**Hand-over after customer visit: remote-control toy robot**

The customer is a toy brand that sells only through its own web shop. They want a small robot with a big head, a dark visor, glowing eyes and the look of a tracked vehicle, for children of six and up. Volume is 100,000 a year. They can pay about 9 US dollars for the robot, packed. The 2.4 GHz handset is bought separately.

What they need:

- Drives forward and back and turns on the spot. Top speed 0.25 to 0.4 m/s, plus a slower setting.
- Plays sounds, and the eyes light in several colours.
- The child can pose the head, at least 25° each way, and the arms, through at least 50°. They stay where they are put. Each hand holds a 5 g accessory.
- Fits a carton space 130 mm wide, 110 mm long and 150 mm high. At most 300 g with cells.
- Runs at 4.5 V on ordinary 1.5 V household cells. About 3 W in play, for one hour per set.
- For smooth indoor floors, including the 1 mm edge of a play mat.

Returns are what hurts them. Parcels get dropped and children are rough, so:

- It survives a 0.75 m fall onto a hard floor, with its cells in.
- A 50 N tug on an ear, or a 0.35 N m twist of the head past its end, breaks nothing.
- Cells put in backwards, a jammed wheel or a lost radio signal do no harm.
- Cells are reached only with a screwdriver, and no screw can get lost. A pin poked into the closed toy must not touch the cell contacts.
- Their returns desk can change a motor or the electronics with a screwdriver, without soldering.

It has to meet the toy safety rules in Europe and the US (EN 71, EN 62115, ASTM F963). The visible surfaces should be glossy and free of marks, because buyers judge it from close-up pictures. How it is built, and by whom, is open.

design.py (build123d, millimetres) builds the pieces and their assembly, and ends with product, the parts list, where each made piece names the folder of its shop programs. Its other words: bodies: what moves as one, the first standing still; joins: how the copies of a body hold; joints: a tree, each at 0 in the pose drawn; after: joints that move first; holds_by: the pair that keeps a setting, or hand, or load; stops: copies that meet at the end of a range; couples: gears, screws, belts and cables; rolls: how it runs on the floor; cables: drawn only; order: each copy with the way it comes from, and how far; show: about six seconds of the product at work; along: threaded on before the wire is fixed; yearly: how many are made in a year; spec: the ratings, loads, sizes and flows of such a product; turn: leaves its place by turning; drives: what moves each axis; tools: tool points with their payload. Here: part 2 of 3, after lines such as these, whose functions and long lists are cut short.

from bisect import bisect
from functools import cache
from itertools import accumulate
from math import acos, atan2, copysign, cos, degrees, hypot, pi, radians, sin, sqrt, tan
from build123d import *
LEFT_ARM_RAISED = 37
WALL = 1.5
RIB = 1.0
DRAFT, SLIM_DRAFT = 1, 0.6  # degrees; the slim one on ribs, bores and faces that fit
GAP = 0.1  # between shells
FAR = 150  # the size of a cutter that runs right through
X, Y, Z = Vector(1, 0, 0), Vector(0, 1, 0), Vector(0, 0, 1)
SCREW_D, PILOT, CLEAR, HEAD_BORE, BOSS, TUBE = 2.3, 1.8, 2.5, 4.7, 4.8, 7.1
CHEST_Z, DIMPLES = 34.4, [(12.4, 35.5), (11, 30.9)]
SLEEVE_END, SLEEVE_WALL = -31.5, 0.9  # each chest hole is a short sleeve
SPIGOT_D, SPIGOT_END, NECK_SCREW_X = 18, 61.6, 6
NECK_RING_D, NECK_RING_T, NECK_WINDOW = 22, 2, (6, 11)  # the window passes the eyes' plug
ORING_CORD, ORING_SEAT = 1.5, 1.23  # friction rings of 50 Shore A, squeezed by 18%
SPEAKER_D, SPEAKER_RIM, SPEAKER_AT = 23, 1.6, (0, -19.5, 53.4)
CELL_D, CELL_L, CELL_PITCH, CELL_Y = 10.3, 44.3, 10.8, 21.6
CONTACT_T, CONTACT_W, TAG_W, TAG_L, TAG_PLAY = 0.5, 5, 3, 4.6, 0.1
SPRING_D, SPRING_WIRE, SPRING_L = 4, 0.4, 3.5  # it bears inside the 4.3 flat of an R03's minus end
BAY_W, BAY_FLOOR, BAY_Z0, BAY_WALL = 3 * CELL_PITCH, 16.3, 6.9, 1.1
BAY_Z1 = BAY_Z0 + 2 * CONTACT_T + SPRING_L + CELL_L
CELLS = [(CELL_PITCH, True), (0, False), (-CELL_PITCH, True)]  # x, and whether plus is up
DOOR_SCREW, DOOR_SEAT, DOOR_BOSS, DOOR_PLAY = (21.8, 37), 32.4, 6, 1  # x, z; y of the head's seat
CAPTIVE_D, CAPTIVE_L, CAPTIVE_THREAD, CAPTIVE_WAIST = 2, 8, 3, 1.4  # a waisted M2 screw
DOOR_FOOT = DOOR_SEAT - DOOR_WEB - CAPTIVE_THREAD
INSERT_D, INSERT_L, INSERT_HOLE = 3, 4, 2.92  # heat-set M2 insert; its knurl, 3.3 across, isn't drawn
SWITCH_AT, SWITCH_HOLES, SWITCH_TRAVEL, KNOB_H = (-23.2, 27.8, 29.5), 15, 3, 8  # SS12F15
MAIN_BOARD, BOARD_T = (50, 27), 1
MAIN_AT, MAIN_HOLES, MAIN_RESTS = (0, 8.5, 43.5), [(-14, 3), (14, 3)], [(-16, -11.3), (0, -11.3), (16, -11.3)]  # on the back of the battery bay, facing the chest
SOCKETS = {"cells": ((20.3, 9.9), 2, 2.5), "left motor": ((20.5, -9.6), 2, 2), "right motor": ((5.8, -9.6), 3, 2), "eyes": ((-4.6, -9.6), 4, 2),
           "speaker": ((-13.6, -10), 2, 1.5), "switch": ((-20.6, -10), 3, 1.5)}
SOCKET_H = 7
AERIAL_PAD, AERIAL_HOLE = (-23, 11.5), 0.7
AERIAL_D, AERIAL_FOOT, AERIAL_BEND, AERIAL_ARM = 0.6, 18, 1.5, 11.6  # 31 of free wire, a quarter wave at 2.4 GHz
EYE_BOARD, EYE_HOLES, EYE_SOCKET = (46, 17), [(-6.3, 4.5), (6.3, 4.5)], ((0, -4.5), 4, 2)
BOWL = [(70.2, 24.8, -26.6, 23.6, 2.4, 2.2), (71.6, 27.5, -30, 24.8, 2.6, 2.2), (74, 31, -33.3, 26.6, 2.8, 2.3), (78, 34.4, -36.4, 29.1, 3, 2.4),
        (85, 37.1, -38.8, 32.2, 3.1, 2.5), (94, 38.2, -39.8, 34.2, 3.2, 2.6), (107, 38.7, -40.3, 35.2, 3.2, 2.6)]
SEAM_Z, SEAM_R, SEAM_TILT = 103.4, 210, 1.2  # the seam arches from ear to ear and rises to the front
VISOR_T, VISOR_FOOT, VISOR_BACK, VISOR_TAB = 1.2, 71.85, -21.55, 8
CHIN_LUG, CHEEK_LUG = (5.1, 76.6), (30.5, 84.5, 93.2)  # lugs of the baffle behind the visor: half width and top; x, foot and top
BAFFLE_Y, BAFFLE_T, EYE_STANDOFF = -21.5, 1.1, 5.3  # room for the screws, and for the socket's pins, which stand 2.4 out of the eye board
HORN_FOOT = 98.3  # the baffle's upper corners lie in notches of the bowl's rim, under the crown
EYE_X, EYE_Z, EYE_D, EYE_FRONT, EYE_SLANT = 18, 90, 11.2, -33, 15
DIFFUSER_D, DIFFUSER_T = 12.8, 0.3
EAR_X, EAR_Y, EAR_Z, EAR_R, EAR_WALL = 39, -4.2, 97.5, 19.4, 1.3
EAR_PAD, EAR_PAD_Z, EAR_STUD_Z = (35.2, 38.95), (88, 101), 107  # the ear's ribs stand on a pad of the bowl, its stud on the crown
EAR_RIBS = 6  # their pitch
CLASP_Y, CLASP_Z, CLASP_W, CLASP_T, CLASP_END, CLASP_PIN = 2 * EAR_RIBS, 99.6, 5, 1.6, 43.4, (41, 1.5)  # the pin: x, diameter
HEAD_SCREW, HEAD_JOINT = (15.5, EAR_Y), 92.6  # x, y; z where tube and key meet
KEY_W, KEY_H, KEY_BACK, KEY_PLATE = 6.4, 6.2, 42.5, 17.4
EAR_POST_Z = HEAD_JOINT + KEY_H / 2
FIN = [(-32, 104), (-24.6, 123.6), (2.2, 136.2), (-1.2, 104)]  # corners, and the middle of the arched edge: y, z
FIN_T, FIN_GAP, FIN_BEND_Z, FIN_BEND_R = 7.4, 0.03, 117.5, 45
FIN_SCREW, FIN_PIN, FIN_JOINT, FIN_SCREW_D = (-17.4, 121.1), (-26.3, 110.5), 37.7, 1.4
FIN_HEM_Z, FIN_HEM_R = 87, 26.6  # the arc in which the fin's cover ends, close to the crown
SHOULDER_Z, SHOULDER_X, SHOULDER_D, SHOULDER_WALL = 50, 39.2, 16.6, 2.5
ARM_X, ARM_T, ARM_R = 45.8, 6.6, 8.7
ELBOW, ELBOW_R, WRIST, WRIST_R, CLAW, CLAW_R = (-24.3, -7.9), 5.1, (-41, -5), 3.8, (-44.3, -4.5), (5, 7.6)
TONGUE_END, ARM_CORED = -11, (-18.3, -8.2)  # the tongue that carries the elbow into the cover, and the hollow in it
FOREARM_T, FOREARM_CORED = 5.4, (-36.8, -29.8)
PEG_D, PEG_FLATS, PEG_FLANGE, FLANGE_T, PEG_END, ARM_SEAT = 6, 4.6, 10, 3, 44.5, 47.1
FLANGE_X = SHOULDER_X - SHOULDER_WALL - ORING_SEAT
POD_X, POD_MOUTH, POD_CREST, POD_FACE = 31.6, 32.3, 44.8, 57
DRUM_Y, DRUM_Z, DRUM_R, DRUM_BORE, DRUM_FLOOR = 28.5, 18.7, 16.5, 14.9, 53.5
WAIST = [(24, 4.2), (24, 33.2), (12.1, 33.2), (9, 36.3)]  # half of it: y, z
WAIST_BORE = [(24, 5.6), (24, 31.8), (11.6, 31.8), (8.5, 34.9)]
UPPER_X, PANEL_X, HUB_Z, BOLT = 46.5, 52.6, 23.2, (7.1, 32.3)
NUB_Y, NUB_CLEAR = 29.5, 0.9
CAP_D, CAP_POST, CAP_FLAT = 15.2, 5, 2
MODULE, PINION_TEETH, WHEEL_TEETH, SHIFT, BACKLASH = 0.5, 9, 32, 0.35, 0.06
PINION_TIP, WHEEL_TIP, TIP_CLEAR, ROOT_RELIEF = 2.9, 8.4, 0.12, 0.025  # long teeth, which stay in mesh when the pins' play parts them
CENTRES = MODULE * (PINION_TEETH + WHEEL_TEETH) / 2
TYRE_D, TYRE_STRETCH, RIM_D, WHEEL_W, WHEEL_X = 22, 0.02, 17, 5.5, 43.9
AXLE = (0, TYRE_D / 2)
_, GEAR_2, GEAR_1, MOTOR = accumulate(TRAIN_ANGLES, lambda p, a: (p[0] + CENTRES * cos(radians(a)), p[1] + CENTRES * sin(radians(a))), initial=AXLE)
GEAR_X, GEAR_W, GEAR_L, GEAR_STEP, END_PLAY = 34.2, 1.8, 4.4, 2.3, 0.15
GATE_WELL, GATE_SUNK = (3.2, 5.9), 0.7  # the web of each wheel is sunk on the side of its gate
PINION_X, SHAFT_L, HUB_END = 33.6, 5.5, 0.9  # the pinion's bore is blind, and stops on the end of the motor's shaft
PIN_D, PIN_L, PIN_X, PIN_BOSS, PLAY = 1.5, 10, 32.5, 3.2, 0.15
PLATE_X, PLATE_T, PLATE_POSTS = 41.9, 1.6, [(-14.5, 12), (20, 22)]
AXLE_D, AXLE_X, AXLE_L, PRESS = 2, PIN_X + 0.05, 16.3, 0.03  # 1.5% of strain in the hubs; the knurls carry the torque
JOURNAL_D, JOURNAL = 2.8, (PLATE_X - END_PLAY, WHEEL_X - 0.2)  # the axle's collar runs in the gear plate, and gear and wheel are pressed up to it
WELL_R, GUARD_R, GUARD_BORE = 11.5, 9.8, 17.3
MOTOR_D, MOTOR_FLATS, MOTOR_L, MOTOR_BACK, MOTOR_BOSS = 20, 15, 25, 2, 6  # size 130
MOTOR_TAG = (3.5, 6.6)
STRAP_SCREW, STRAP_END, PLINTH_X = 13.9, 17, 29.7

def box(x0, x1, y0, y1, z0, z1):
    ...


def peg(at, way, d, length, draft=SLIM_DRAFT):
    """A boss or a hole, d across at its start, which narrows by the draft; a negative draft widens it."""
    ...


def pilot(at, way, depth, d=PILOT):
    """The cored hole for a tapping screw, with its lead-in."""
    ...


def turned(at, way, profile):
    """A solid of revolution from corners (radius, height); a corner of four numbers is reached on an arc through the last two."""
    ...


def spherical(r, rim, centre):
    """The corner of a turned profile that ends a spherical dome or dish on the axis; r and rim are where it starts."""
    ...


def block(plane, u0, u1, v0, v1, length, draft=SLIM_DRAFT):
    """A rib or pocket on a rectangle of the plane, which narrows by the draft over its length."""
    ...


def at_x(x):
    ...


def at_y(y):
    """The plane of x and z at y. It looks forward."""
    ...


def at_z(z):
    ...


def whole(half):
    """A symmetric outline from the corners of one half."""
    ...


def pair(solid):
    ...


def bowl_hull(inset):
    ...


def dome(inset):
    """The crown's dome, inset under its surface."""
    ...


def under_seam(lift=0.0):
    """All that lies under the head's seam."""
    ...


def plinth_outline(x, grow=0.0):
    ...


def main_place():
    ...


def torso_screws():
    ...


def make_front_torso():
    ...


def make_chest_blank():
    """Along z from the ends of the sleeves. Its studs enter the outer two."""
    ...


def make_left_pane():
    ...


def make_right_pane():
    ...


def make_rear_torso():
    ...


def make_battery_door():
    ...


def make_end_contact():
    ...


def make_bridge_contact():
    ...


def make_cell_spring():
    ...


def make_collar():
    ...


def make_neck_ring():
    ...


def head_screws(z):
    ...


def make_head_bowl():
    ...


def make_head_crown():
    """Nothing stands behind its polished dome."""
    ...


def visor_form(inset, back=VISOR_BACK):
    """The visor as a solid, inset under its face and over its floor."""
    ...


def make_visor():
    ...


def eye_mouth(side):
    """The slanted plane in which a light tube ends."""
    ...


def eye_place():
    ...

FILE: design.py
def make_eye_baffle():
    back = BAFFLE_Y + BAFFLE_T
    posts = [eye_place().from_local_coords((*hole, BOARD_T)) for hole in EYE_HOLES]
    with BuildPart() as baffle:
        add(bowl_hull(WALL + GAP))
        add(box(-45, 45, BAFFLE_Y, back, BOWL[0][0] + WALL + 0.05, 106), mode=Mode.INTERSECT)
        add(bowl_hull(0.3) & box(-45, 45, BAFFLE_Y, back, HORN_FOOT, 106))
        add(under_seam(-GAP), mode=Mode.INTERSECT)
        (chin, chin_top), (cheek, cheek_foot, cheek_top) = CHIN_LUG, CHEEK_LUG
        lugs = [block(at_y(BAFFLE_Y), -chin, chin, VISOR_FOOT, chin_top, 10.5), *pair(block(at_y(BAFFLE_Y), cheek, 40, cheek_foot, cheek_top, 6))]
        add([lug & visor_form(VISOR_T + 0.15, BAFFLE_Y) for lug in lugs])
        hood = turned((0, BAFFLE_Y, SEAM_Z - SEAM_R), -Y, [(SEAM_R - 1.3, 0), (SEAM_R + 0.2, 0), (SEAM_R, 18), (SEAM_R - 1.1, 18)])
        add(hood & bowl_hull(WALL + VISOR_T + 0.3))  # keeps the light out of the white crown
        for side in (1, -1):
            add(peg((side * EYE_X, BAFFLE_Y, EYE_Z), -Y, EYE_D + 2.8, 16, DRAFT).split(eye_mouth(side), Keep.BOTTOM))
            add(peg((side * EYE_X, back, EYE_Z), Y, EYE_D + 2.8, EYE_STANDOFF - 1.5, DRAFT))
            add(peg((side * EYE_X, back + EYE_STANDOFF, EYE_Z), -Y, EYE_D + 0.5, 22, DRAFT), mode=Mode.SUBTRACT)
        add([peg(at, -Y, BOSS, EYE_STANDOFF, -SLIM_DRAFT) for at in posts])
        add([pilot(at, -Y, EYE_STANDOFF + 0.2) for at in posts], mode=Mode.SUBTRACT)
    return baffle.part


def make_diffuser():
    with BuildPart() as diffuser:
        with BuildSketch():
            Circle(DIFFUSER_D / 2)
        extrude(amount=DIFFUSER_T)
    return diffuser.part


def fin_layer(inner, outer):
    """What lies between two offsets of the left fin's middle surface, which stands upright and then curls inward."""
    centre, turn = Vector(EAR_X - FIN_BEND_R, FIN_BEND_Z), 50
    with BuildPart() as layer:
        with BuildSketch(at_y(0)):
            with BuildLine():
                arcs = [CenterArc(centre, FIN_BEND_R + k, 0, turn) for k in (inner, outer)]
                Polyline(arcs[0] @ 0, (EAR_X + inner, 55), (EAR_X + outer, 55), arcs[1] @ 0)
                Line(arcs[0] @ 1, arcs[1] @ 1)
            make_face()
        extrude(amount=60, both=True)
    return layer.part


@cache
def fin_form(inset):
    """The whole left fin, inset under its surface."""
    half = FIN_T / 2 - inset
    with BuildPart() as fin:
        with BuildSketch(at_x(25)) as outline:
            with BuildLine():
                ThreePointArc(*FIN[:3])
                Polyline(FIN[2], FIN[3], FIN[0])
            make_face()
            fillet(outline.vertices().sort_by(Axis.Y)[-1], 7.5)
            fillet(outline.vertices().group_by(Axis.Y)[0], 4)
            if inset:
                offset(amount=-inset)
        extrude(amount=25)
        add(fin_layer(-half, half), mode=Mode.INTERSECT)
        rims = [edge for face in fin.faces() if abs(face.normal_at().X) < 0.01 for edge in face.edges() if abs((edge % 0.5).X) < 0.9]
        fillet(rims, half - 0.9)
    return fin.part


def make_left_ear():
    centre = (EAR_X, EAR_Y, EAR_Z)
    posts = [(KEY_BACK, EAR_Y + s * EAR_RIBS, EAR_POST_Z) for s in (-1, 1)]
    ribs = [block(at_x(EAR_X - 5), y - RIB / 2, y + RIB / 2, EAR_PAD_Z[0] - 0.5, 136, 17, -SLIM_DRAFT) for y in (EAR_Y + k * EAR_RIBS for k in (2, 1, 0, -1, -2))]
    with BuildPart() as ear:
        add(fin_form(0) & fin_layer(0, FIN_T))
        with BuildPart(mode=Mode.SUBTRACT):
            add(fin_form(EAR_WALL))
            add(ribs[2:], mode=Mode.SUBTRACT)
            add([peg((EAR_X, *FIN_PIN), X, 3.8, 4, -SLIM_DRAFT), peg(centre, X, 2 * EAR_R + 0.1, 4, -SLIM_DRAFT)], mode=Mode.SUBTRACT)
        # the disc: rim, cone, ring groove, dome and a dished centre
        add(turned(centre, X, [(0, 0), (EAR_R, 0), (EAR_R - 0.12, 6.2), (13.2, 10.4), (12.6, 10.4), (12.4, 9), (11.6, 9), (11.4, 9.9),
                               (5.7, 12, 8.6, 11.2), spherical(5.7, 12, 11.2)]))
        with BuildPart(mode=Mode.SUBTRACT):
            add(turned(centre, X, [(0, -1), (EAR_R - EAR_WALL, -1), (EAR_R - EAR_WALL - 0.12, 5.4), (14.3, 7.8), (10.8, 7.8), (5.6, 10), (0, 9.9)]))
            add([peg(at, X, BOSS, 16, -SLIM_DRAFT) for at in posts], mode=Mode.SUBTRACT)
            add(ribs, mode=Mode.SUBTRACT)
        # the seat of the key, and the notches that clasp bowl and crown
        add(block(at_x(KEY_BACK), EAR_Y - KEY_PLATE / 2, EAR_Y + KEY_PLATE / 2, HEAD_JOINT - 0.05, HEAD_JOINT + KEY_H + 0.05, -4, -3), mode=Mode.SUBTRACT)
        jaw = [(CLASP_END + 0.3, CLASP_T + 0.02), (EAR_X + 0.7, CLASP_T + 0.06), (EAR_X, CLASP_T + 0.5)]
        for s in (1, -1):
            with BuildSketch(at_y(EAR_Y + s * CLASP_Y)):
                Polygon(*((x, CLASP_Z + h) for x, h in jaw), *((x, CLASP_Z - h) for x, h in reversed(jaw)), align=None)
            extrude(amount=RIB, both=True, mode=Mode.SUBTRACT)
        add(peg((EAR_X - 3, EAR_Y, EAR_STUD_Z), X, 3, 12, -SLIM_DRAFT) - dome(-GAP))
        add([pilot(at, X, 7.1) for at in posts], mode=Mode.SUBTRACT)
        add(peg((FIN_JOINT, *FIN_SCREW), X, 3.8, 4.1, -SLIM_DRAFT))
        add(pilot((FIN_JOINT, *FIN_SCREW), X, 3.5, FIN_SCREW_D - 0.3), mode=Mode.SUBTRACT)
        add(pilot((EAR_X, *FIN_PIN), X, 2.2, 1.7), mode=Mode.SUBTRACT)
    return ear.part


def make_left_fin_cover():
    relief = lambda k: turned((EAR_X, EAR_Y, FIN_HEM_Z), -X, [(0, -2), (FIN_HEM_R + k, -2), (FIN_HEM_R + 0.1 + k, 0.8), (FIN_HEM_R + 3.4 + k, 4.4), (0, 4.4)])
    with BuildPart() as cover:
        add(fin_form(0) & fin_layer(-FIN_T, -FIN_GAP))
        add(relief(0), mode=Mode.SUBTRACT)
        with BuildPart(mode=Mode.SUBTRACT):
            add(fin_form(EAR_WALL))
            add(relief(1.5), mode=Mode.SUBTRACT)
            add(peg((FIN_JOINT, *FIN_SCREW), -X, 6.2, 5, -SLIM_DRAFT), mode=Mode.SUBTRACT)
            add(peg((EAR_X - FIN_GAP, *FIN_PIN), -X, 3, 4, -SLIM_DRAFT), mode=Mode.SUBTRACT)
        add(peg((EAR_X - 0.5, *FIN_PIN), X, 1.6, 2.3))
        add(peg((FIN_JOINT - 1.1, *FIN_SCREW), -X, 4.1, 5, -2), mode=Mode.SUBTRACT)
        add(peg((FIN_JOINT, *FIN_SCREW), -X, FIN_SCREW_D + 0.2, 1.1, 0), mode=Mode.SUBTRACT)
    return cover.part


def make_right_ear():
    with BuildPart() as ear:
        add(mirror(make_left_ear(), Plane.YZ, mode=Mode.PRIVATE))
    return ear.part


def make_right_fin_cover():
    with BuildPart() as cover:
        add(mirror(make_left_fin_cover(), Plane.YZ, mode=Mode.PRIVATE))
    return cover.part


def key_holes():
    return [peg((KEY_BACK - HEAD_SCREW[0], s * EAR_RIBS, KEY_H / 2), -X, CLEAR, WALL, 0) for s in (1, -1)]


def make_ear_key():
    """A trough along x with a plate for the ear at its end. The origin is where its boss stands on the bowl's tube."""
    back = KEY_BACK - HEAD_SCREW[0]
    with BuildPart() as key:
        add([peg((0, 0, 0), Z, KEY_W, KEY_H), block(Plane.XY, 0, back - 0.5, -KEY_W / 2, KEY_W / 2, KEY_H)])
        add(block(Plane.XY, back - WALL, back, -KEY_PLATE / 2, KEY_PLATE / 2, KEY_H))
        add(block(at_z(KEY_H), BOSS / 2, back - WALL, RIB + 0.1 - KEY_W / 2, KEY_W / 2 - RIB - 0.1, 1.3 - KEY_H), mode=Mode.SUBTRACT)
        add([pilot((0, 0, 0), Z, KEY_H), *key_holes()], mode=Mode.SUBTRACT)
    return key.part


# ---------------------------------------------------------------- arms

def upper_arm_outline(inset=0.0):
    top, bottom = (Vector(ARM_R, 0).rotate(Axis.Z, a) for a in (128, -77))
    with BuildSketch(at_x(ARM_X)) as outline:
        with BuildLine():
            ThreePointArc(top, (-13, 1.5), (ELBOW[0] - 1, -4.6))
            Line((ELBOW[0] - 1, -4.6), (ELBOW[0] - 1, -11.6))
            ThreePointArc((ELBOW[0] - 1, -11.6), (-10.2, -10.9), bottom)
            ThreePointArc(bottom, (ARM_R, 0), top)
        make_face()
        if inset:
            offset(amount=-inset, kind=Kind.INTERSECTION)
    return outline.sketch


def upper_arm_half(way):
    """The outer (1) or inner (-1) half of the upper arm, bevelled."""
    with BuildPart() as half:
        extrude(upper_arm_outline(), amount=ARM_T / 2, dir=way * X)
        chamfer(half.faces().sort_by(Axis.X)[-1 if way > 0 else 0].edges(), 1.9)
    return half.part


def tongue(grow):
    """The tongue on the inner face of the upper arm, grown into its pocket in the cover."""
    with BuildPart() as part:
        extrude(upper_arm_outline(2 - grow), amount=1.8 + grow, dir=-X)
        add(box(0, 60, TONGUE_END + grow, 20, -20, 20), mode=Mode.SUBTRACT)
    return part.part


def barrel(at, bore, r, half_w, bevel):
    """A bevelled ring across the arm, drafted both ways from its middle."""
    lean = half_w * tan(radians(DRAFT))
    side = [(bore + lean * bool(bore), half_w), (r - lean - bevel, half_w), (r - lean, half_w - bevel)]
    return turned((ARM_X, *at), X, [(bore, 0), *side, (r, 0), *((q, -h) for q, h in reversed(side))])


def make_left_arm():
    with BuildPart() as arm:
        add([upper_arm_half(1), tongue(0)])
        with BuildPart() as forearm:
            with BuildSketch(at_x(ARM_X)):
                Polygon((WRIST[0] + 0.5, -0.9), (WRIST[0] + 0.5, -8.3), (ELBOW[0] - 1.5, -11.5), (ELBOW[0] - 1.5, -3.2), align=None)
            extrude(amount=FOREARM_T / 2, both=True)
            chamfer([edge for edge in forearm.edges() if edge.length > 12], 1.9)
            with BuildSketch(at_x(ARM_X - FOREARM_T / 2)):  # cored from the inner side
                (y0, y1), slope = FOREARM_CORED, (ELBOW[1] - WRIST[1]) / (ELBOW[0] - WRIST[0])
                SlotCenterPoint(((y0 + y1) / 2, -5.9), (y1 - 1.5, -5.9 + slope * ((y1 - y0) / 2 - 1.5)), 3.4)
            extrude(amount=FOREARM_T - 1.8, taper=DRAFT, mode=Mode.SUBTRACT)
        with BuildPart(mode=Mode.SUBTRACT):  # the hollow of the upper arm, under its cover
            extrude(upper_arm_outline(3.1), amount=ARM_T / 2 - WALL, both=True)
            add(box(0, 60, *ARM_CORED, -20, 20), mode=Mode.INTERSECT)
        add(barrel(ELBOW, 0, ELBOW_R, 5.4, 1.6))
        with BuildPart():  # the claw
            add(barrel(CLAW, *CLAW_R, 4.1, 1.2))
            with BuildSketch(at_x(ARM_X)):
                with Locations(CLAW):
                    Polygon((0, 0), *(Vector(14, 0).rotate(Axis.Z, a) for a in (152, 197, 242)), align=None)
            extrude(amount=5, both=True, taper=-DRAFT, mode=Mode.SUBTRACT)
        add(barrel(WRIST, 0, WRIST_R, 5.5, 1.2))
        add(turned((0, 0, 0), X, [(0, ARM_SEAT), (7.25, ARM_SEAT), (7.2, 49.7), (5.7, 51.2), (0, 51.2)]))
        add(turned((0, 0, 0), X, [(0, ARM_X), (CLEAR / 2, ARM_X), (CLEAR / 2, ARM_SEAT), (2.45, ARM_SEAT), (2.5, 47.9), (3.7, 47.9), (3.75, 48.6),
                                  (4.9, 48.6), (5, 51.2), (0, 51.2)]), mode=Mode.SUBTRACT)
        for way in (X, -X):
            add(peg(Vector(ARM_X, *WRIST), way, 3.9, 6, -DRAFT), mode=Mode.SUBTRACT)
            add(peg(Vector(ARM_X, *ELBOW) + way * 1.2, way, 5.4, 5, -DRAFT), mode=Mode.SUBTRACT)
    return arm.part


def peg_key(plane, grow):
    with BuildSketch(plane) as key:
        Circle(PEG_D / 2 + grow)
        Rectangle(PEG_D + 2, PEG_FLATS + 2 * grow, mode=Mode.INTERSECT)
    return key.sketch


def make_left_arm_cover():
    face = SHOULDER_X + 0.02
    with BuildPart() as cover:
        add(upper_arm_half(-1))
        add(tongue(GAP), mode=Mode.SUBTRACT)
        add(peg((ARM_X, *ELBOW), -X, 2 * ELBOW_R + 0.3, 4, -DRAFT), mode=Mode.SUBTRACT)
        add(turned((0, 0, 0), X, [(0, face), (6, face), (6.45, face + 0.5), (6.5, ARM_X - 2.5), (0, ARM_X - 2.5)]))
        extrude(peg_key(at_x(face), 0.08), amount=PEG_END + 0.1 - face, taper=SLIM_DRAFT, mode=Mode.SUBTRACT)
        extrude(peg_key(at_x(face), 0.48), amount=0.5, taper=42, mode=Mode.SUBTRACT)
        add(turned((0, 0, 0), X, [(4.3, ARM_X - 4.8), (5.3, ARM_X - 4.8), (5.4, ARM_X), (4.2, ARM_X)]), mode=Mode.SUBTRACT)
        add(peg((ARM_X, 0, 0), -X, CLEAR, 2, 0), mode=Mode.SUBTRACT)
    return cover.part


def make_right_arm():
    with BuildPart() as arm:
        add(mirror(make_left_arm(), Plane.YZ, mode=Mode.PRIVATE))
    return arm.part


def make_right_arm_cover():
    with BuildPart() as cover:
        add(mirror(make_left_arm_cover(), Plane.YZ, mode=Mode.PRIVATE))
    return cover.part


def make_shoulder_peg():
    """Along z from the face of its flange."""
    journal = SHOULDER_WALL + ORING_SEAT + 0.02
    length = PEG_END - SHOULDER_X + journal
    with BuildPart() as pin:
        add([peg((0, 0, 0), -Z, PEG_FLANGE, FLANGE_T, DRAFT), peg((0, 0, 0), Z, PEG_D, journal, 0)])
        extrude(peg_key(at_z(journal), 0), amount=length - journal, taper=SLIM_DRAFT)
        chamfer(pin.faces().sort_by(Axis.Z)[-1].edges(), 0.3)
        add(pilot((0, 0, length), -Z, length - 0.3), mode=Mode.SUBTRACT)
    return pin.part


# ---------------------------------------------------------------- pods

def drums(x):
    return [(x, s * DRUM_Y, DRUM_Z) for s in (1, -1)]


def pod_room(grow=0.0):
    """The inside of the pod's shell, grown into its walls."""
    mouth = POD_X - 0.6
    with BuildPart() as room:
        with BuildSketch(at_x(mouth)):
            Polygon(*whole(WAIST_BORE), align=None)
            if grow:
                offset(amount=grow, kind=Kind.INTERSECTION)
        extrude(amount=PANEL_X - 1.7 + grow - mouth, dir=X, taper=SLIM_DRAFT)
        with BuildSketch(at_y(0)):
            Polygon((UPPER_X - 1.4 + grow, 19.8 + grow), (PANEL_X, 18.2 + grow), (PANEL_X, 45), (UPPER_X - 1.4 + grow, 45), align=None)
        extrude(amount=30, both=True, mode=Mode.SUBTRACT)
        add(peg((POD_CREST - 1, 0, HUB_Z), X, 13.9 + 2 * grow, 7.3 + grow, 2))
        floor = DRUM_FLOOR - 1.2 + grow
        for at in drums(0):
            add(turned(at, X, [(0, mouth), (DRUM_BORE + grow, mouth), (DRUM_BORE - 0.25 + grow, floor), (13.8 + grow, 55.3 + grow),
                               (12.7 - grow, 55.3 + grow), (12.6 - grow, floor), (0, floor)]))
    return room.part


def wheel_well():
    return peg((POD_X - 0.6, *AXLE), X, 2 * WELL_R + 0.3, WHEEL_X + WHEEL_W + 1.1 - POD_X)


def cap_key(plane, grow):
    with BuildSketch(plane) as key:
        Circle(CAP_POST / 2 + grow)
        with Locations((0, CAP_FLAT + grow)):
            Rectangle(CAP_POST, 2, align=(Align.CENTER, Align.MIN), mode=Mode.SUBTRACT)
    return key.sketch


def make_pod_shell():
    with BuildPart() as shell:
        with BuildSketch(at_x(POD_CREST)) as waist:
            Polygon(*whole(WAIST), align=None)
        extrude(amount=PANEL_X - POD_CREST, dir=X, taper=DRAFT)
        extrude(waist.sketch, amount=POD_CREST - POD_MOUTH, dir=-X, taper=DRAFT)
        with BuildSketch(at_y(0)):
            Polygon((UPPER_X, 21.3), (PANEL_X, 19.9), (PANEL_X, 45), (UPPER_X, 45), align=None)
        extrude(amount=30, both=True, mode=Mode.SUBTRACT)
        # the saddle on top
        with BuildSketch(at_x(POD_CREST)) as saddle:
            with BuildLine():
                Polyline((-5.8, 38.6), (-7.8, 35.6), (7.8, 35.6), (5.8, 38.6))
                ThreePointArc((5.8, 38.6), (0, 37.6), (-5.8, 38.6))
            make_face()
        extrude(amount=1, dir=X, taper=8)
        extrude(saddle.sketch, amount=4.6, dir=-X, taper=DRAFT)
        # mock links with their bolts, and the hub between them
        for s in (1, -1):
            with BuildSketch(at_x(UPPER_X)):
                with Locations((s * (BOLT[0] + 5), BOLT[1] - 3.5)):
                    Rectangle(12, 2.9, rotation=-s * 35)
            extrude(amount=0.8, taper=10)
            add(turned((UPPER_X, s * BOLT[0], BOLT[1]), X, [(0, -1), (2.85, -1), (2.8, 0.8), (2.4, 1.2), (1.5, 1.2), spherical(1.5, 1.2, 2.4)]))
        add(turned((0, 0, HUB_Z), X, [(0, 46), (8.5, 46), (8.2, 51.6), (6.8, 53.5), (4.6, 53.5), (4.4, 52.6), (2.4, 52.6), (2.2, 53.5), (0, 53.5)]))
        add(turned((0, 0, HUB_Z), X, [(2.4, 52.3), (4.4, 52.3), (4.6, 53.6), (2.2, 53.6)]), mode=Mode.SUBTRACT)
        add(turned((PANEL_X + 4.3, 0, 9.6), Y, [(0, -12.3), (5, -7.3, 3, -11.3), (5, 7.3), (0, 12.3, 3, 11.3)]), mode=Mode.SUBTRACT)
        # the drums: barrel, grooved rim, recess and the ring round the hub cap
        for at in drums(0):
            add(turned(at, X, [(0, POD_MOUTH), (15.4, POD_MOUTH), (16, POD_MOUTH + 0.8, 15.8, POD_MOUTH + 0.25), (DRUM_R, POD_CREST, 16.3, 38.7), (15.3, 56.1, 16.15, 50.5),
                               (14.3, POD_FACE, 15, 56.75), (14, POD_FACE), (13.85, POD_FACE - 0.4), (13.25, POD_FACE - 0.4), (13.1, POD_FACE),
                               (11.4, POD_FACE), (11.2, DRUM_FLOOR), (9.6, DRUM_FLOOR), (9.4, 55.3), (8.3, 55.3), (8.1, DRUM_FLOOR), (0, DRUM_FLOOR)]))
        for s in (1, -1):  # the nubs that it rocks onto
            add(turned((POD_CREST, s * NUB_Y, NUB_CLEAR + 2.6), X, [(0, -1.4), (1.2, -1.4), (1.2, 1.4, 2.6, 0), (0, 1.4)]))
        with BuildPart(mode=Mode.SUBTRACT):
            add(pod_room())
            add([peg(at, X, CAP_POST + 2.6, 9, -SLIM_DRAFT) for at in drums(POD_CREST)], mode=Mode.SUBTRACT)
        add(wheel_well(), mode=Mode.SUBTRACT)
        for at in drums(DRUM_FLOOR):
            extrude(cap_key(Plane(at, x_dir=Y, z_dir=X), 0.08), amount=DRUM_FLOOR - POD_CREST, dir=-X, taper=SLIM_DRAFT, mode=Mode.SUBTRACT)
    return shell.part


def make_hub_cap():
    """Along z from the face that it seats on."""
    post = DRUM_FLOOR - POD_CREST - 0.3
    with BuildPart() as cap:
        add(turned((0, 0, 0), Z, [(0, 0), (CAP_D / 2, 0), (CAP_D / 2 - 0.05, 1.2), (CAP_D / 2 - 0.4, 1.5), spherical(CAP_D / 2 - 0.4, 1.5, 2.1)]))
        extrude(cap_key(Plane.XY, 0), amount=post, dir=-Z, taper=SLIM_DRAFT)
        chamfer(cap.faces().sort_by(Axis.Z)[0].edges(), 0.3)
        add(pilot((0, 0, -post), Z, post + 0.4), mode=Mode.SUBTRACT)
    return cap.part


def motor_outline(plane, grow):
    with BuildSketch(plane) as outline:
        Circle(MOTOR_D / 2 + grow)
        Rectangle(2 * MOTOR_D, MOTOR_FLATS + 2 * grow, mode=Mode.INTERSECT)
    return outline.sketch


def on_axis(axis, x):
    """The plane across one of the drive's axes."""
    return Plane((x, *axis), x_dir=Y, z_dir=X)


def strap_screws(x):
    return [(x, MOTOR[0] + s * STRAP_SCREW, MOTOR[1]) for s in (1, -1)]


def drum_recess(r, inner_y, step):
    """The sunk part of the cover's face in both drums."""
    with BuildSketch(at_x(POD_X)) as recess:
        with GridLocations(2 * DRUM_Y, 0, 2, 1):
            with Locations((0, DRUM_Z)):
                Circle(r)
        Rectangle(2 * inner_y, FAR, mode=Mode.SUBTRACT)
        with Locations((0, DRUM_Z + step)):
            Rectangle(2 * (DRUM_Y - 1 - step), 30, align=(Align.CENTER, Align.MIN), mode=Mode.SUBTRACT)
    return recess.sketch

def make_pod_cover():
    inside, sunk = POD_X + WALL, 3
    gear_bosses = [(GEAR_1, 4, GEAR_X - END_PLAY), (GEAR_2, PIN_BOSS, GEAR_X + GEAR_STEP - END_PLAY)]
    with BuildPart() as cover:
        with BuildSketch(at_x(POD_X)):
            Polygon(*whole(WAIST_BORE), align=None)
            with Locations([at[1:] for at in drums(0)]):
                Circle(DRUM_BORE)
            offset(amount=-GAP, kind=Kind.INTERSECTION)
        extrude(amount=WALL, dir=X)
        extrude(drum_recess(DRUM_BORE - 0.2, 21.3, 1.3), amount=sunk + 1.3, dir=X, taper=SLIM_DRAFT)
        extrude(drum_recess(DRUM_BORE - 1.5, 22.6, 0), amount=sunk, dir=X, taper=DRAFT, mode=Mode.SUBTRACT)
        # a boss in each drum, with the tube for its screw
        for at in drums(0):
            add(turned(at, X, [(0, POD_X), (4.9, POD_X), (6.2, POD_X + 1.1), (6.3, POD_X + sunk + 1.3), (0, POD_X + sunk + 1.3)]))
            add(turned(at, X, [(3.8, inside), (4.9, inside), (5, POD_X + 5), (3.7, POD_X + 5)]), mode=Mode.SUBTRACT)
        add([peg(at, -X, TUBE, POD_CREST - inside, -SLIM_DRAFT) for at in drums(POD_CREST)])
        add([peg(at, -X, HEAD_BORE, 14, -SLIM_DRAFT) for at in drums(POD_CREST - WALL)], mode=Mode.SUBTRACT)
        add([peg(at, -X, CLEAR, WALL, 0) for at in drums(POD_CREST)], mode=Mode.SUBTRACT)
        # the trough that guards the output gear and shuts the wheel's slot
        with BuildSketch(on_axis(AXLE, POD_X)):
            Circle(GUARD_R)
            with Locations((0, WAIST[0][1] + 0.3 - AXLE[1])):
                Trapezoid(18.6, 1.3, 125, align=(Align.CENTER, Align.MIN))
            with Locations((0, WAIST_BORE[0][1] + 0.4 - AXLE[1])):
                Rectangle(30, 30, align=(Align.CENTER, Align.MIN), mode=Mode.SUBTRACT)
        extrude(amount=PLATE_X - GAP - POD_X, taper=SLIM_DRAFT)
        add(peg((inside, *AXLE), X, GUARD_BORE, 10, -SLIM_DRAFT), mode=Mode.SUBTRACT)
        # the plinth that the motor stands in and the torso closes round
        extrude(plinth_outline(PLINTH_X), amount=POD_X - PLINTH_X, dir=X)
        extrude(motor_outline(on_axis(MOTOR, PLINTH_X), 0.1), amount=POD_X - PLINTH_X, mode=Mode.SUBTRACT)
        add(peg((POD_X, *MOTOR), X, MOTOR_BOSS + 0.1, WALL, 0), mode=Mode.SUBTRACT)
        add([peg(at, X, HEAD_BORE, WALL, -2) for at in strap_screws(POD_X)], mode=Mode.SUBTRACT)
        add([peg(at, X, CLEAR, POD_X - PLINTH_X, 0) for at in strap_screws(PLINTH_X)], mode=Mode.SUBTRACT)
        # bearings and posts of the gear case
        for axis, d, top in gear_bosses:
            add(peg((top, *axis), -X, d, top - inside, -SLIM_DRAFT))
            add(pilot((top, *axis), -X, top - PIN_X, PIN_D + 0.08), mode=Mode.SUBTRACT)
        top = GEAR_X + GEAR_W
        add(peg((top, *AXLE), -X, 4.6, top - inside, -SLIM_DRAFT))
        add(pilot((top, *AXLE), -X, top - PIN_X + 0.05, AXLE_D + PLAY + 0.05), mode=Mode.SUBTRACT)
        for post in PLATE_POSTS:
            add(peg((PLATE_X + 0.4, *post), -X, BOSS, PLATE_X + 0.4 - inside, -SLIM_DRAFT))
            add(pilot((PLATE_X + 0.4, *post), -X, 9), mode=Mode.SUBTRACT)
    return cover.part


def make_gear_plate():
    gear_end = GEAR_X + GEAR_L + END_PLAY
    with BuildPart() as plate:
        with BuildSketch(at_x(PLATE_X)):
            (y0, z0), (y1, z1) = PLATE_POSTS
            Polygon((y0 - 3.6, z0 + 3), (y0 - 3.6, z0 - 3.6), (-6, 6.2), (8, 6.2), (y1 + 3.4, z1 - 3), (y1 + 3.4, z1 + 3.6), (GEAR_1[0] - 3, GEAR_1[1] + 4), align=None)
            fillet(vertices(), 2.5)
            with Locations(AXLE):
                Circle(GUARD_R - 0.1)
        extrude(amount=PLATE_T, dir=X)
        for axis, end in ((GEAR_1, gear_end), (GEAR_2, gear_end + GEAR_STEP)):
            add(peg((end, *axis), X, PIN_BOSS, PLATE_X - end, -SLIM_DRAFT))
            add(pilot((end, *axis), X, PIN_X + PIN_L + 0.05 - end, PIN_D + 0.08), mode=Mode.SUBTRACT)
        r = (JOURNAL_D + PLAY) / 2
        add(turned((PLATE_X, *AXLE), X, [(0, 0), (r + 0.25, 0), (r, 0.25), (r, PLATE_T), (0, PLATE_T)]), mode=Mode.SUBTRACT)
        for post in PLATE_POSTS:
            add(peg((PLATE_X + 0.4, *post), -X, BOSS + 0.1, 0.4, -20), mode=Mode.SUBTRACT)
            add(peg((PLATE_X, *post), X, CLEAR, PLATE_T, 0), mode=Mode.SUBTRACT)
    return plate.part


def strap_room():
    """The motor's room in its strap."""
    length = PLINTH_X - POD_X + MOTOR_L + MOTOR_BACK
    with BuildPart() as room:
        extrude(motor_outline(on_axis(MOTOR, PLINTH_X), 0.35), amount=length, dir=-X, taper=SLIM_DRAFT)
    return room.part


def make_motor_strap():
    end = POD_X - MOTOR_L - MOTOR_BACK
    with BuildPart() as strap:
        extrude(plinth_outline(PLINTH_X, 1.8), amount=WALL, dir=-X)
        add(box(0, 40, MOTOR[0] - STRAP_END, MOTOR[0] + STRAP_END, 0, 50), mode=Mode.INTERSECT)
        with BuildSketch(on_axis(MOTOR, PLINTH_X - WALL)):
            Circle(MOTOR_D / 2 + 1.7)
            Rectangle(2 * MOTOR_D, 11, mode=Mode.INTERSECT)
        extrude(amount=PLINTH_X - end, dir=-X, taper=SLIM_DRAFT)
        add([peg(at, -X, BOSS + 0.2, 6.3) for at in strap_screws(PLINTH_X - WALL)])
        add(block(on_axis(MOTOR, PLINTH_X - WALL), -STRAP_SCREW, STRAP_SCREW, -2.2, 2.2, -6))
        add(strap_room(), mode=Mode.SUBTRACT)
        add(peg((end, *MOTOR), -X, 3.5, WALL, 0), mode=Mode.SUBTRACT)
        add([pilot(at, -X, 6.8) for at in strap_screws(PLINTH_X)], mode=Mode.SUBTRACT)
    return strap.part


def teeth(count, shift, tip, root, plane=Plane.XY):
    """Involute teeth of 20 degrees, the first on +x, relieved under the base circle where the mate's tips sweep."""
    pitch, pressure = MODULE * count / 2, radians(20)
    base = pitch * cos(pressure)
    involute = lambda a: tan(a) - a
    half = lambda r: (pi / 2 + 2 * shift * tan(pressure) - BACKLASH / MODULE / 2) / count + involute(pressure) - involute(acos(min(base / r, 1)))
    flank = [(r, half(r) + s * ROOT_RELIEF / r) for r, s in ((root, 1), (base - 0.1, -1))]
    flank += [(r, half(r)) for r in (base + (tip - base) * (k / 5) ** 1.5 for k in range(1, 6))]
    spot = lambda r, a: Vector(r * cos(a), r * sin(a))
    with BuildSketch(plane) as outline:
        with BuildLine():
            for k in range(count):
                a, b = 2 * pi * k / count, 2 * pi * (k + 1) / count
                Spline([spot(r, a - w) for r, w in flank])
                ThreePointArc(spot(tip, a - half(tip)), spot(tip, a), spot(tip, a + half(tip)))
                Spline([spot(r, a + w) for r, w in reversed(flank)])
                ThreePointArc(spot(root, a + flank[0][1]), spot(root, (a + b) / 2), spot(root, b - flank[0][1]))
        make_face()
    return outline.sketch


def pinion_teeth(plane=Plane.XY):
    return teeth(PINION_TEETH, SHIFT, PINION_TIP, CENTRES - WHEEL_TIP - TIP_CLEAR, plane)


def wheel_teeth():
    return teeth(WHEEL_TEETH, -SHIFT, WHEEL_TIP, CENTRES - PINION_TIP - TIP_CLEAR)


def press_bore(at, way, depth):
    """The bore of a hub on a knurled 2 mm shaft, with its lead-in."""
    r = (AXLE_D - PRESS) / 2
    return turned(at, way, [(0, 0), (r + 0.2, 0), (r, 0.3), (r, depth), (0, depth)])


def gate_well():
    inner, outer = GATE_WELL
    return turned((0, 0, 0), Z, [(inner, 0), (outer, 0), (outer - 0.2, GATE_SUNK), (inner + 0.2, GATE_SUNK)])


def make_pinion():
    bore = POD_X + SHAFT_L - PINION_X
    with BuildPart() as pinion:
        extrude(pinion_teeth(), amount=bore + HUB_END)
        add(press_bore((0, 0, 0), Z, bore), mode=Mode.SUBTRACT)
    return pinion.part


def make_compound_gear():
    with BuildPart() as gear:
        extrude(wheel_teeth(), amount=GEAR_W)
        extrude(pinion_teeth(at_z(GEAR_W)), amount=GEAR_L - GEAR_W)
        add(gate_well(), mode=Mode.SUBTRACT)
        Hole((PIN_D + PLAY) / 2)
    return gear.part


def make_output_gear():
    length = JOURNAL[0] - GEAR_X - 2 * GEAR_STEP
    with BuildPart() as gear:
        extrude(wheel_teeth(), amount=GEAR_W)
        add(peg((0, 0, 0), Z, 5, length, 0))
        add([gate_well(), press_bore((0, 0, length), -Z, length)], mode=Mode.SUBTRACT)
    return gear.part


def axle_profile():
    """Radius and height, from the inner end."""
    r, point, (start, end) = AXLE_D / 2, 0.25, (x - AXLE_X for x in JOURNAL)
    collar = [(r + 0.1, start), (JOURNAL_D / 2 - 0.1, start), (JOURNAL_D / 2, start + 0.1), (JOURNAL_D / 2, end - 0.1), (JOURNAL_D / 2 - 0.1, end), (r + 0.1, end)]
    return [(0, 0), (r - point, 0), (r, point), (r, start - 0.1), *collar, (r, end + 0.1), (r, AXLE_L - point), (r - point, AXLE_L), (0, AXLE_L)]


def make_axle():
    with BuildPart() as axle:
        add(turned((0, 0, 0), Z, axle_profile()))
    return axle.part


def make_wheel():
    """About its middle plane. The bead on the rim keeps the tyre on, and the hub is shut at its outer end."""
    rim, half = RIM_D / 2, WHEEL_W / 2
    seat, bore = JOURNAL[1] - WHEEL_X - half, AXLE_X + AXLE_L + 0.2 - JOURNAL[1]
    side = [(2.4, 0.65), (rim - 1.3, 0.65), (rim - 1.2, half), (rim - 0.25, half), (rim, half - 0.3), (rim, 0.9), (rim + 0.6, 0.5)]
    top = seat + bore + HUB_END
    with BuildPart() as wheel:
        add(turned((0, 0, 0), Z, [(0, top), (2.3, top), *side, *((r, -h) for r, h in reversed(side)), (2.3, seat), (0, seat)]))
        add(press_bore((0, 0, seat), Z, bore), mode=Mode.SUBTRACT)
    return wheel.part


def make_tyre():
    rim, tread, half = RIM_D / 2 * (1 - TYRE_STRETCH), TYRE_D / 2, WHEEL_W / 2
    with BuildPart() as tyre:
        with BuildSketch(Plane.XZ) as section:
            side = [(rim + 0.65, 0.55), (rim, 0.95), (rim, half), (tread, half)]
            Polygon(*side, *((r, -h) for r, h in reversed(side)), align=None)
            fillet(section.vertices().group_by(Axis.X)[-1], 1.2)
        revolve(axis=Axis.Z)
    return tyre.part


# ---------------------------------------------------------------- boards

def make_main_board():
    with BuildPart() as board:
        with BuildSketch():
            Rectangle(*MAIN_BOARD)
            with Locations(MAIN_HOLES):
                Circle(CLEAR / 2, mode=Mode.SUBTRACT)
            with Locations(AERIAL_PAD):
                Circle(AERIAL_HOLE / 2, mode=Mode.SUBTRACT)
        extrude(amount=BOARD_T)
    return board.part


def make_eye_board():
    with BuildPart() as board:
        with BuildSketch():
            Rectangle(*EYE_BOARD)
            with Locations(EYE_HOLES):
                Circle(CLEAR / 2, mode=Mode.SUBTRACT)
        extrude(amount=BOARD_T)
    return board.part


def make_aerial():
    """Its foot stands at the origin, and it bends toward +y."""
    with BuildPart() as aerial:
        with BuildLine(Plane.YZ) as path:
            foot = Line((0, 0), (0, AERIAL_FOOT))
            knee = RadiusArc(foot @ 1, (AERIAL_BEND, AERIAL_FOOT + AERIAL_BEND), AERIAL_BEND)
            Line(knee @ 1, (AERIAL_BEND + AERIAL_ARM, AERIAL_FOOT + AERIAL_BEND))
        with BuildSketch():
            Circle(AERIAL_D / 2)
        sweep(path=path.line)
    return aerial.part


# ---------------------------------------------------------------- bought parts

def make_motor():
    """The can of a size 130 motor, with its two tags; the shaft leaves the front face along +z."""
    with BuildPart() as motor:
        extrude(motor_outline(Plane.XY, 0), amount=-MOTOR_L)
        add([peg((0, 0, 0), Z, MOTOR_BOSS, 1.6, 0), peg((0, 0, -MOTOR_L), -Z, 10, MOTOR_BACK, 0)])
        with Locations([(s * MOTOR_TAG[0], MOTOR_TAG[1], -MOTOR_L) for s in (1, -1)]):
            Box(1.6, 0.3, MOTOR_BACK, align=(Align.CENTER, Align.CENTER, Align.MAX))
        add(peg((0, 0, 1.6), -Z, AXLE_D + 0.06, MOTOR_L + 1.6, 0), mode=Mode.SUBTRACT)
    return motor.part


def make_motor_shaft():
    with BuildPart() as shaft:
        add(peg((0, 0, -MOTOR_L), Z, AXLE_D, MOTOR_L + SHAFT_L, 0))
        chamfer(shaft.edges().sort_by(Axis.Z)[-1], 0.2)
    return shaft.part


def make_speaker():
    with BuildPart() as speaker:
        add(turned((0, 0, 0), Z, [(0, 0.6), (SPEAKER_D / 2 - 1.5, 0.6), (SPEAKER_D / 2 - 1.5, 0), (SPEAKER_D / 2, 0), (SPEAKER_D / 2, SPEAKER_RIM),
                                  (9.5, SPEAKER_RIM), (9, 2.4), (5.5, 2.4), (5.5, 4.6), (0, 4.6)]))
    return speaker.part


def make_switch():
    """The slide switch: its plate lies on z = 0 and its knob slides along y."""
    with BuildPart() as switch:
        with BuildSketch():
            Rectangle(5.8, SWITCH_HOLES + 4.5)
            with GridLocations(0, SWITCH_HOLES, 1, 2):
                Circle(1.1, mode=Mode.SUBTRACT)
        extrude(amount=-0.5)
        add(box(-2.9, 2.9, -5.3, 5.3, -5.5, 0))
        add(box(-1.55, 1.55, -1.5 - SWITCH_TRAVEL / 2, 1.5 + SWITCH_TRAVEL / 2, -2, 0), mode=Mode.SUBTRACT)
        with Locations([(0, y, -6.75) for y in (-3, 0, 3)]):
            Box(1.4, 0.4, 2.5)
    return switch.part


def make_switch_knob():
    with BuildPart() as knob:
        add(box(-1.5, 1.5, -1.5, 1.5, -2, KNOB_H))
    return knob.part


def make_cell():
    with BuildPart() as cell:
        r = CELL_D / 2
        add(turned((0, 0, 0), Z, [(0, 0), (r - 0.4, 0), (r, 0.5), (r, 42.6), (r - 0.4, 43.1), (1.85, 43.1), (1.85, CELL_L), (0, CELL_L)]))
    return cell.part


def make_oring(bore):
    with BuildPart() as ring:
        Torus((bore + ORING_CORD) / 2, ORING_CORD / 2)
    return ring.part


def make_gear_pin():
    with BuildPart() as pin:
        Cylinder(PIN_D / 2, PIN_L, align=(Align.CENTER, Align.CENTER, Align.MIN))
        chamfer(pin.edges().filter_by(GeomType.CIRCLE), 0.15)
    return pin.part


def make_screw(d, length, tapping=True):
    """A pan-head screw with a cross recess; the head bears on z = 0."""
    r, high = (0.95 * d, 0.83 * d) if tapping else (d, 0.8 * d)
    tip = [(0.1 * d, -length), (d / 2, 0.8 * d - length)] if tapping else [(0.38 * d, -length), (d / 2, 0.12 * d - length)]
    with BuildPart() as screw:
        add(turned((0, 0, 0), Z, [(0, -length), *tip, (d / 2, 0), (r, 0), (r, 0.5 * high), (0.66 * r, high), (0, high)]))
        with BuildSketch(at_z(high)):
            Rectangle(d, 0.22 * d)
            Rectangle(0.22 * d, d)
        extrude(amount=-0.5 * high, mode=Mode.SUBTRACT)
    return screw.part


def make_door_screw():
    """A captive screw: between head and thread its shank is waisted."""
    r, waist, plain = CAPTIVE_D / 2, CAPTIVE_WAIST / 2, CAPTIVE_L - CAPTIVE_THREAD
    with BuildPart() as screw:
        add(make_screw(CAPTIVE_D, CAPTIVE_L, tapping=False))
        add(turned((0, 0, 0), -Z, [(waist, 0), (r + 0.1, 0), (r + 0.1, plain), (waist, plain)]), mode=Mode.SUBTRACT)
    return screw.part


def make_insert():
    with BuildPart() as insert:
        with BuildSketch():
            Circle(INSERT_D / 2)
            Circle(1, mode=Mode.SUBTRACT)
        extrude(amount=-INSERT_L)
    return insert.part


# ---------------------------------------------------------------- places

def place(at, way, across=None):
    return Plane(at, x_dir=across, z_dir=way).location


def mesh(driver, driver_teeth, driver_turn, follower, follower_teeth):
    """The angle at which a gear stands in mesh with its neighbour."""
    line = degrees(atan2(follower[1] - driver[1], follower[0] - driver[0]))
    return line + 180 + 180 / follower_teeth - (driver_turn - line) * driver_teeth / follower_teeth


GEAR_1_TURN = mesh(MOTOR, PINION_TEETH, 0, GEAR_1, WHEEL_TEETH)
GEAR_2_TURN = mesh(GEAR_1, PINION_TEETH, GEAR_1_TURN, GEAR_2, WHEEL_TEETH)
AXLE_TURN = mesh(GEAR_2, PINION_TEETH, GEAR_2_TURN, AXLE, WHEEL_TEETH)
PODS = [Location(), Rot(0, 0, 180)]
ARMS = [Pos(0, 0, SHOULDER_Z) * Rot(-LEFT_ARM_RAISED, 0, 0), Pos(0, 0, SHOULDER_Z)]
SIDES = (1, -1)
TOP_CONTACT = BAY_Z1 - CONTACT_T
PLUS_END, MINUS_END = place((CELL_PITCH, CELL_Y, BAY_Z1), -Z, -X), Pos(-CELL_PITCH, CELL_Y, BAY_Z0)
SWITCH_PLACE = place(Vector(SWITCH_AT), Y, -X)
KNOB_PLACE = SWITCH_PLACE * Pos(0, SWITCH_TRAVEL / 2, 0)

if __name__ == "__main__":
    screw_8, screw_6, screw_5, fin_screw = make_screw(SCREW_D, 8), make_screw(SCREW_D, 6), make_screw(2, 5), make_screw(FIN_SCREW_D, 4)
    torso_screw = make_screw(SCREW_D, 14)
    pod_shell, pod_cover, hub_cap, gear_plate, motor_strap = make_pod_shell(), make_pod_cover(), make_hub_cap(), make_gear_plate(), make_motor_strap()
    motor, motor_shaft, pinion, compound_gear, output_gear = make_motor(), make_motor_shaft(), make_pinion(), make_compound_gear(), make_output_gear()
    gear_pin, axle, wheel, tyre = make_gear_pin(), make_axle(), make_wheel(), make_tyre()
    shoulder_peg, shoulder_ring, ear_key, diffuser = make_shoulder_peg(), make_oring(PEG_D), make_ear_key(), make_diffuser()
    end_contact, bridge_contact, cell_spring, cell = make_end_contact(), make_bridge_contact(), make_cell_spring(), make_cell()
    drive = lambda axis, x, turn=0: on_axis(axis, x).location * Rot(0, 0, turn)
    assembly = Compound(children=[
        Location() * make_front_torso(),  # Front torso-1
        Location() * make_rear_torso(),  # Rear torso-1
        *[place((x, WALL, z), Y) * torso_screw for x, _, z in torso_screws()],  # Torso screw
        place((0, SLEEVE_END, CHEST_Z), -Y, X) * make_chest_blank(),  # Chest blank-1
        Location() * make_left_pane(),  # Left pane-1
        Location() * make_right_pane(),  # Right pane-1
        Location() * make_collar(),  # Collar-1
        place(SPEAKER_AT, Y) * make_speaker(),  # Speaker-1
        main_place().location * make_main_board(),  # Main board-1
        *[main_place().location * Pos(*hole, BOARD_T) * screw_6 for hole in MAIN_HOLES],  # Board screw
        main_place().location * Pos(*AERIAL_PAD, 0) * Rot(0, 0, 180) * make_aerial(),  # Aerial-1
        Location() * make_battery_door(),  # Battery door-1
        place((DOOR_SCREW[0], DOOR_SEAT, DOOR_SCREW[1]), Y) * make_door_screw(),  # Door screw-1
        place((DOOR_SCREW[0], DOOR_FOOT, DOOR_SCREW[1]), Y) * make_insert(),  # Door insert-1
        PLUS_END * end_contact,  # End contact-1
        MINUS_END * end_contact,  # End contact-2
        Pos(CELL_PITCH / 2, CELL_Y, BAY_Z0) * bridge_contact,  # Bridge contact-1
        place((-CELL_PITCH / 2, CELL_Y, BAY_Z1), -Z, -X) * bridge_contact,  # Bridge contact-2
        *[Pos(x, CELL_Y, BAY_Z0 + CONTACT_T if up else TOP_CONTACT - SPRING_L) * cell_spring for x, up in CELLS],  # Cell spring
        *[(place((x, CELL_Y, TOP_CONTACT - CELL_L), Z) if up else place((x, CELL_Y, TOP_CONTACT - SPRING_L), -Z)) * cell for x, up in CELLS],  # Cell
        SWITCH_PLACE * make_switch(),  # Switch-1
        KNOB_PLACE * make_switch_knob(),  # Switch knob-1
        *[SWITCH_PLACE * place((0, s * SWITCH_HOLES / 2, -0.5), -Z) * screw_5 for s in SIDES],  # Switch screw
        Location() * make_head_bowl(),  # Head bowl-1
        Location() * make_head_crown(),  # Head crown-1
        *[place(at, -Z) * screw_8 for at in head_screws(HEAD_JOINT - WALL)],  # Head screw
        Location() * make_visor(),  # Visor-1
        Location() * make_eye_baffle(),  # Eye baffle-1
        *[eye_mouth(s).location * diffuser for s in SIDES],  # Diffuser
        eye_place().location * make_eye_board(),  # Eye board-1
        *[eye_place().location * place((*hole, 0), -Z) * screw_6 for hole in EYE_HOLES],  # Eye screw
        Location() * make_left_ear(),  # Left ear-1
        Location() * make_right_ear(),  # Right ear-1
        Location() * make_left_fin_cover(),  # Left fin cover-1
        Location() * make_right_fin_cover(),  # Right fin cover-1
        *[place((s * (FIN_JOINT - 1.1), *FIN_SCREW), -s * X) * fin_screw for s in SIDES],  # Fin screw
        *[place(at, Z, s * X) * ear_key for at, s in zip(head_screws(HEAD_JOINT), SIDES)],  # Ear key
        *[place((s * (KEY_BACK - WALL), EAR_Y + k * EAR_RIBS, EAR_POST_Z), -s * X) * screw_8 for s in SIDES for k in SIDES],  # Ear screw
        Pos(0, 0, SPIGOT_END) * make_neck_ring(),  # Neck ring-1
        Pos(0, 0, SPIGOT_END + ORING_SEAT / 2) * make_oring(SPIGOT_D),  # Neck O-ring-1
        *[place((s * NECK_SCREW_X, 0, SPIGOT_END - NECK_RING_T), -Z) * screw_8 for s in SIDES],  # Neck screw
        ARMS[0] * make_left_arm(),  # Left arm-1
        ARMS[1] * make_right_arm(),  # Right arm-1
        ARMS[0] * make_left_arm_cover(),  # Left arm cover-1
        ARMS[1] * make_right_arm_cover(),  # Right arm cover-1
        *[arm * place((s * FLANGE_X, 0, 0), s * X, Y) * shoulder_peg for arm, s in zip(ARMS, SIDES)],  # Shoulder peg
        *[arm * place((s * (FLANGE_X + ORING_SEAT / 2), 0, 0), X) * shoulder_ring for arm, s in zip(ARMS, SIDES)],  # Shoulder O-ring
        *[arm * place((s * ARM_SEAT, 0, 0), s * X) * screw_8 for arm, s in zip(ARMS, SIDES)],  # Shoulder screw
        *[pod * pod_shell for pod in PODS],  # Pod shell
        *[pod * pod_cover for pod in PODS],  # Pod cover
        *[pod * place(at, X, Y) * hub_cap for pod in PODS for at in drums(DRUM_FLOOR)],  # Hub cap
        *[pod * place(at, -X) * screw_8 for pod in PODS for at in drums(POD_CREST - WALL)],  # Drum screw
        *[pod * drive(MOTOR, POD_X) * motor for pod in PODS],  # Motor
        *[pod * drive(MOTOR, POD_X) * motor_shaft for pod in PODS],  # Motor shaft
        *[pod * motor_strap for pod in PODS],  # Motor strap
        *[pod * place(at, X) * screw_8 for pod in PODS for at in strap_screws(POD_X)],  # Strap screw
        *[pod * drive(MOTOR, PINION_X) * pinion for pod in PODS],  # Pinion
        *[pod * drive(axis, PIN_X) * gear_pin for pod in PODS for axis in (GEAR_1, GEAR_2)],  # Gear pin
        *[pod * at * compound_gear for pod in PODS for at in (drive(GEAR_1, GEAR_X, GEAR_1_TURN), drive(GEAR_2, GEAR_X + GEAR_STEP, GEAR_2_TURN))],  # Compound gear
        *[pod * drive(AXLE, GEAR_X + 2 * GEAR_STEP, AXLE_TURN) * output_gear for pod in PODS],  # Output gear
        *[pod * drive(AXLE, AXLE_X) * axle for pod in PODS],  # Axle
        *[pod * gear_plate for pod in PODS],  # Gear plate
        *[pod * place((PLATE_X + PLATE_T, *post), X) * screw_8 for pod in PODS for post in PLATE_POSTS],  # Plate screw
        *[pod * drive(AXLE, WHEEL_X + WHEEL_W / 2) * wheel for pod in PODS],  # Wheel
        *[pod * drive(AXLE, WHEEL_X + WHEEL_W / 2) * tyre for pod in PODS],  # Tyre
    ])


# ---------------------------------------------------------------- the product

WHITE, BLACK, NATURAL = "white plastic", "#2b2b2d plastic", "#f0ede2 plastic"
OUT, IN = [[1, 0, 0], [-1, 0, 0]], [[-1, 0, 0], [1, 0, 0]]  # from the left and the right side
UP, DOWN, AHEAD, BEHIND = [0, 0, 1], [0, 0, -1], [0, -1, 0], [0, 1, 0]
HANDS = [(1, "left", 1), (2, "right", -1)]  # copy, name, side


def made(name, material, finish, **flags):
    return {name: {"folder": name.lower().replace(" ", "_"), "material": material, "finish": finish, **flags}}


def put(copies, way, travel):
    return {"put": [copies] if isinstance(copies, str) else copies, "from": way, "travel": travel}


def two(name, k):
    """The two copies of a piece that belong to side k."""
    return [f"{name}-{2 * k - 1}", f"{name}-{2 * k}"]


def pod_steps(k, hand):
    out, inward = OUT[k - 1], IN[k - 1]
    return [
        {"group": f"{hand} motor", "steps": [{"put": [f"Motor-{k}", f"Motor shaft-{k}"]}, put(f"Pinion-{k}", out, 12)]},
        {"group": f"{hand} wheel", "steps": [{"put": [f"Wheel-{k}"]}, put(f"Tyre-{k}", out, 8)]},
        # Gear and wheel are pressed up to the axle's collar on the bench, with an anvil under the axle's other end.
        {"group": f"{hand} axle", "steps": [{"put": [f"Axle-{k}"]}, put(f"Output gear-{k}", inward, 12), put(f"Gear plate-{k}", out, 14), put(f"@{hand} wheel", out, 10)]},
        {"group": f"{hand} pod", "steps": [
            {"put": [f"Pod cover-{k}"]}, put(f"@{hand} motor", inward, 15), put(f"Motor strap-{k}", inward, 30), put(two("Strap screw", k), out, 24),
            put(two("Gear pin", k), out, 15), *(put(gear, out, 14) for gear in two("Compound gear", k)), put(f"@{hand} axle", out, 15),
            put(two("Plate screw", k), out, 18), put(f"Pod shell-{k}", out, 22),
            put(two("Hub cap", k), out, 15), put(two("Drum screw", k), inward, 25)]}]


def limb_steps(k, hand):
    out, inward, name = OUT[k - 1], IN[k - 1], hand.capitalize()
    return [
        {"group": f"{hand} ear", "steps": [{"put": [f"{name} ear-1"]}, put(f"{name} fin cover-1", inward, 10), put(f"Fin screw-{k}", inward, 10),
                                           put(f"Ear key-{k}", inward, 10), put(two("Ear screw", k), inward, 40)]},
        {"group": f"{hand} peg", "steps": [{"put": [f"Shoulder peg-{k}"]}, put(f"Shoulder O-ring-{k}", out, 10)]},
        {"group": f"{hand} arm", "steps": [{"put": [f"{name} arm-1"]}, put(f"{name} arm cover-1", inward, 10)]}]


def pad(board, socket, pin, z):
    """A point on the axis of a socket's pin, on the board in its place."""
    (x, y), pins, pitch = socket
    return list(board.from_local_coords((x + (pin - (pins - 1) / 2) * pitch, y, z)))


def lead(colour, *stops, d=0.9):
    """A lead, 28 AWG unless it is thicker, through stops (point, direction) on the frame, or (body, point, direction)."""
    return {"d": d, "finish": f"{colour} plastic", "through": [["frame", *stop] if len(stop) == 2 else list(stop) for stop in stops]}


def plugged(socket, pin):
    """The last stops of a lead, into a socket of the main board."""
    return [(pad(main_place(), SOCKETS[socket], pin, z), BEHIND) for z in (BOARD_T + SOCKET_H, BOARD_T)]
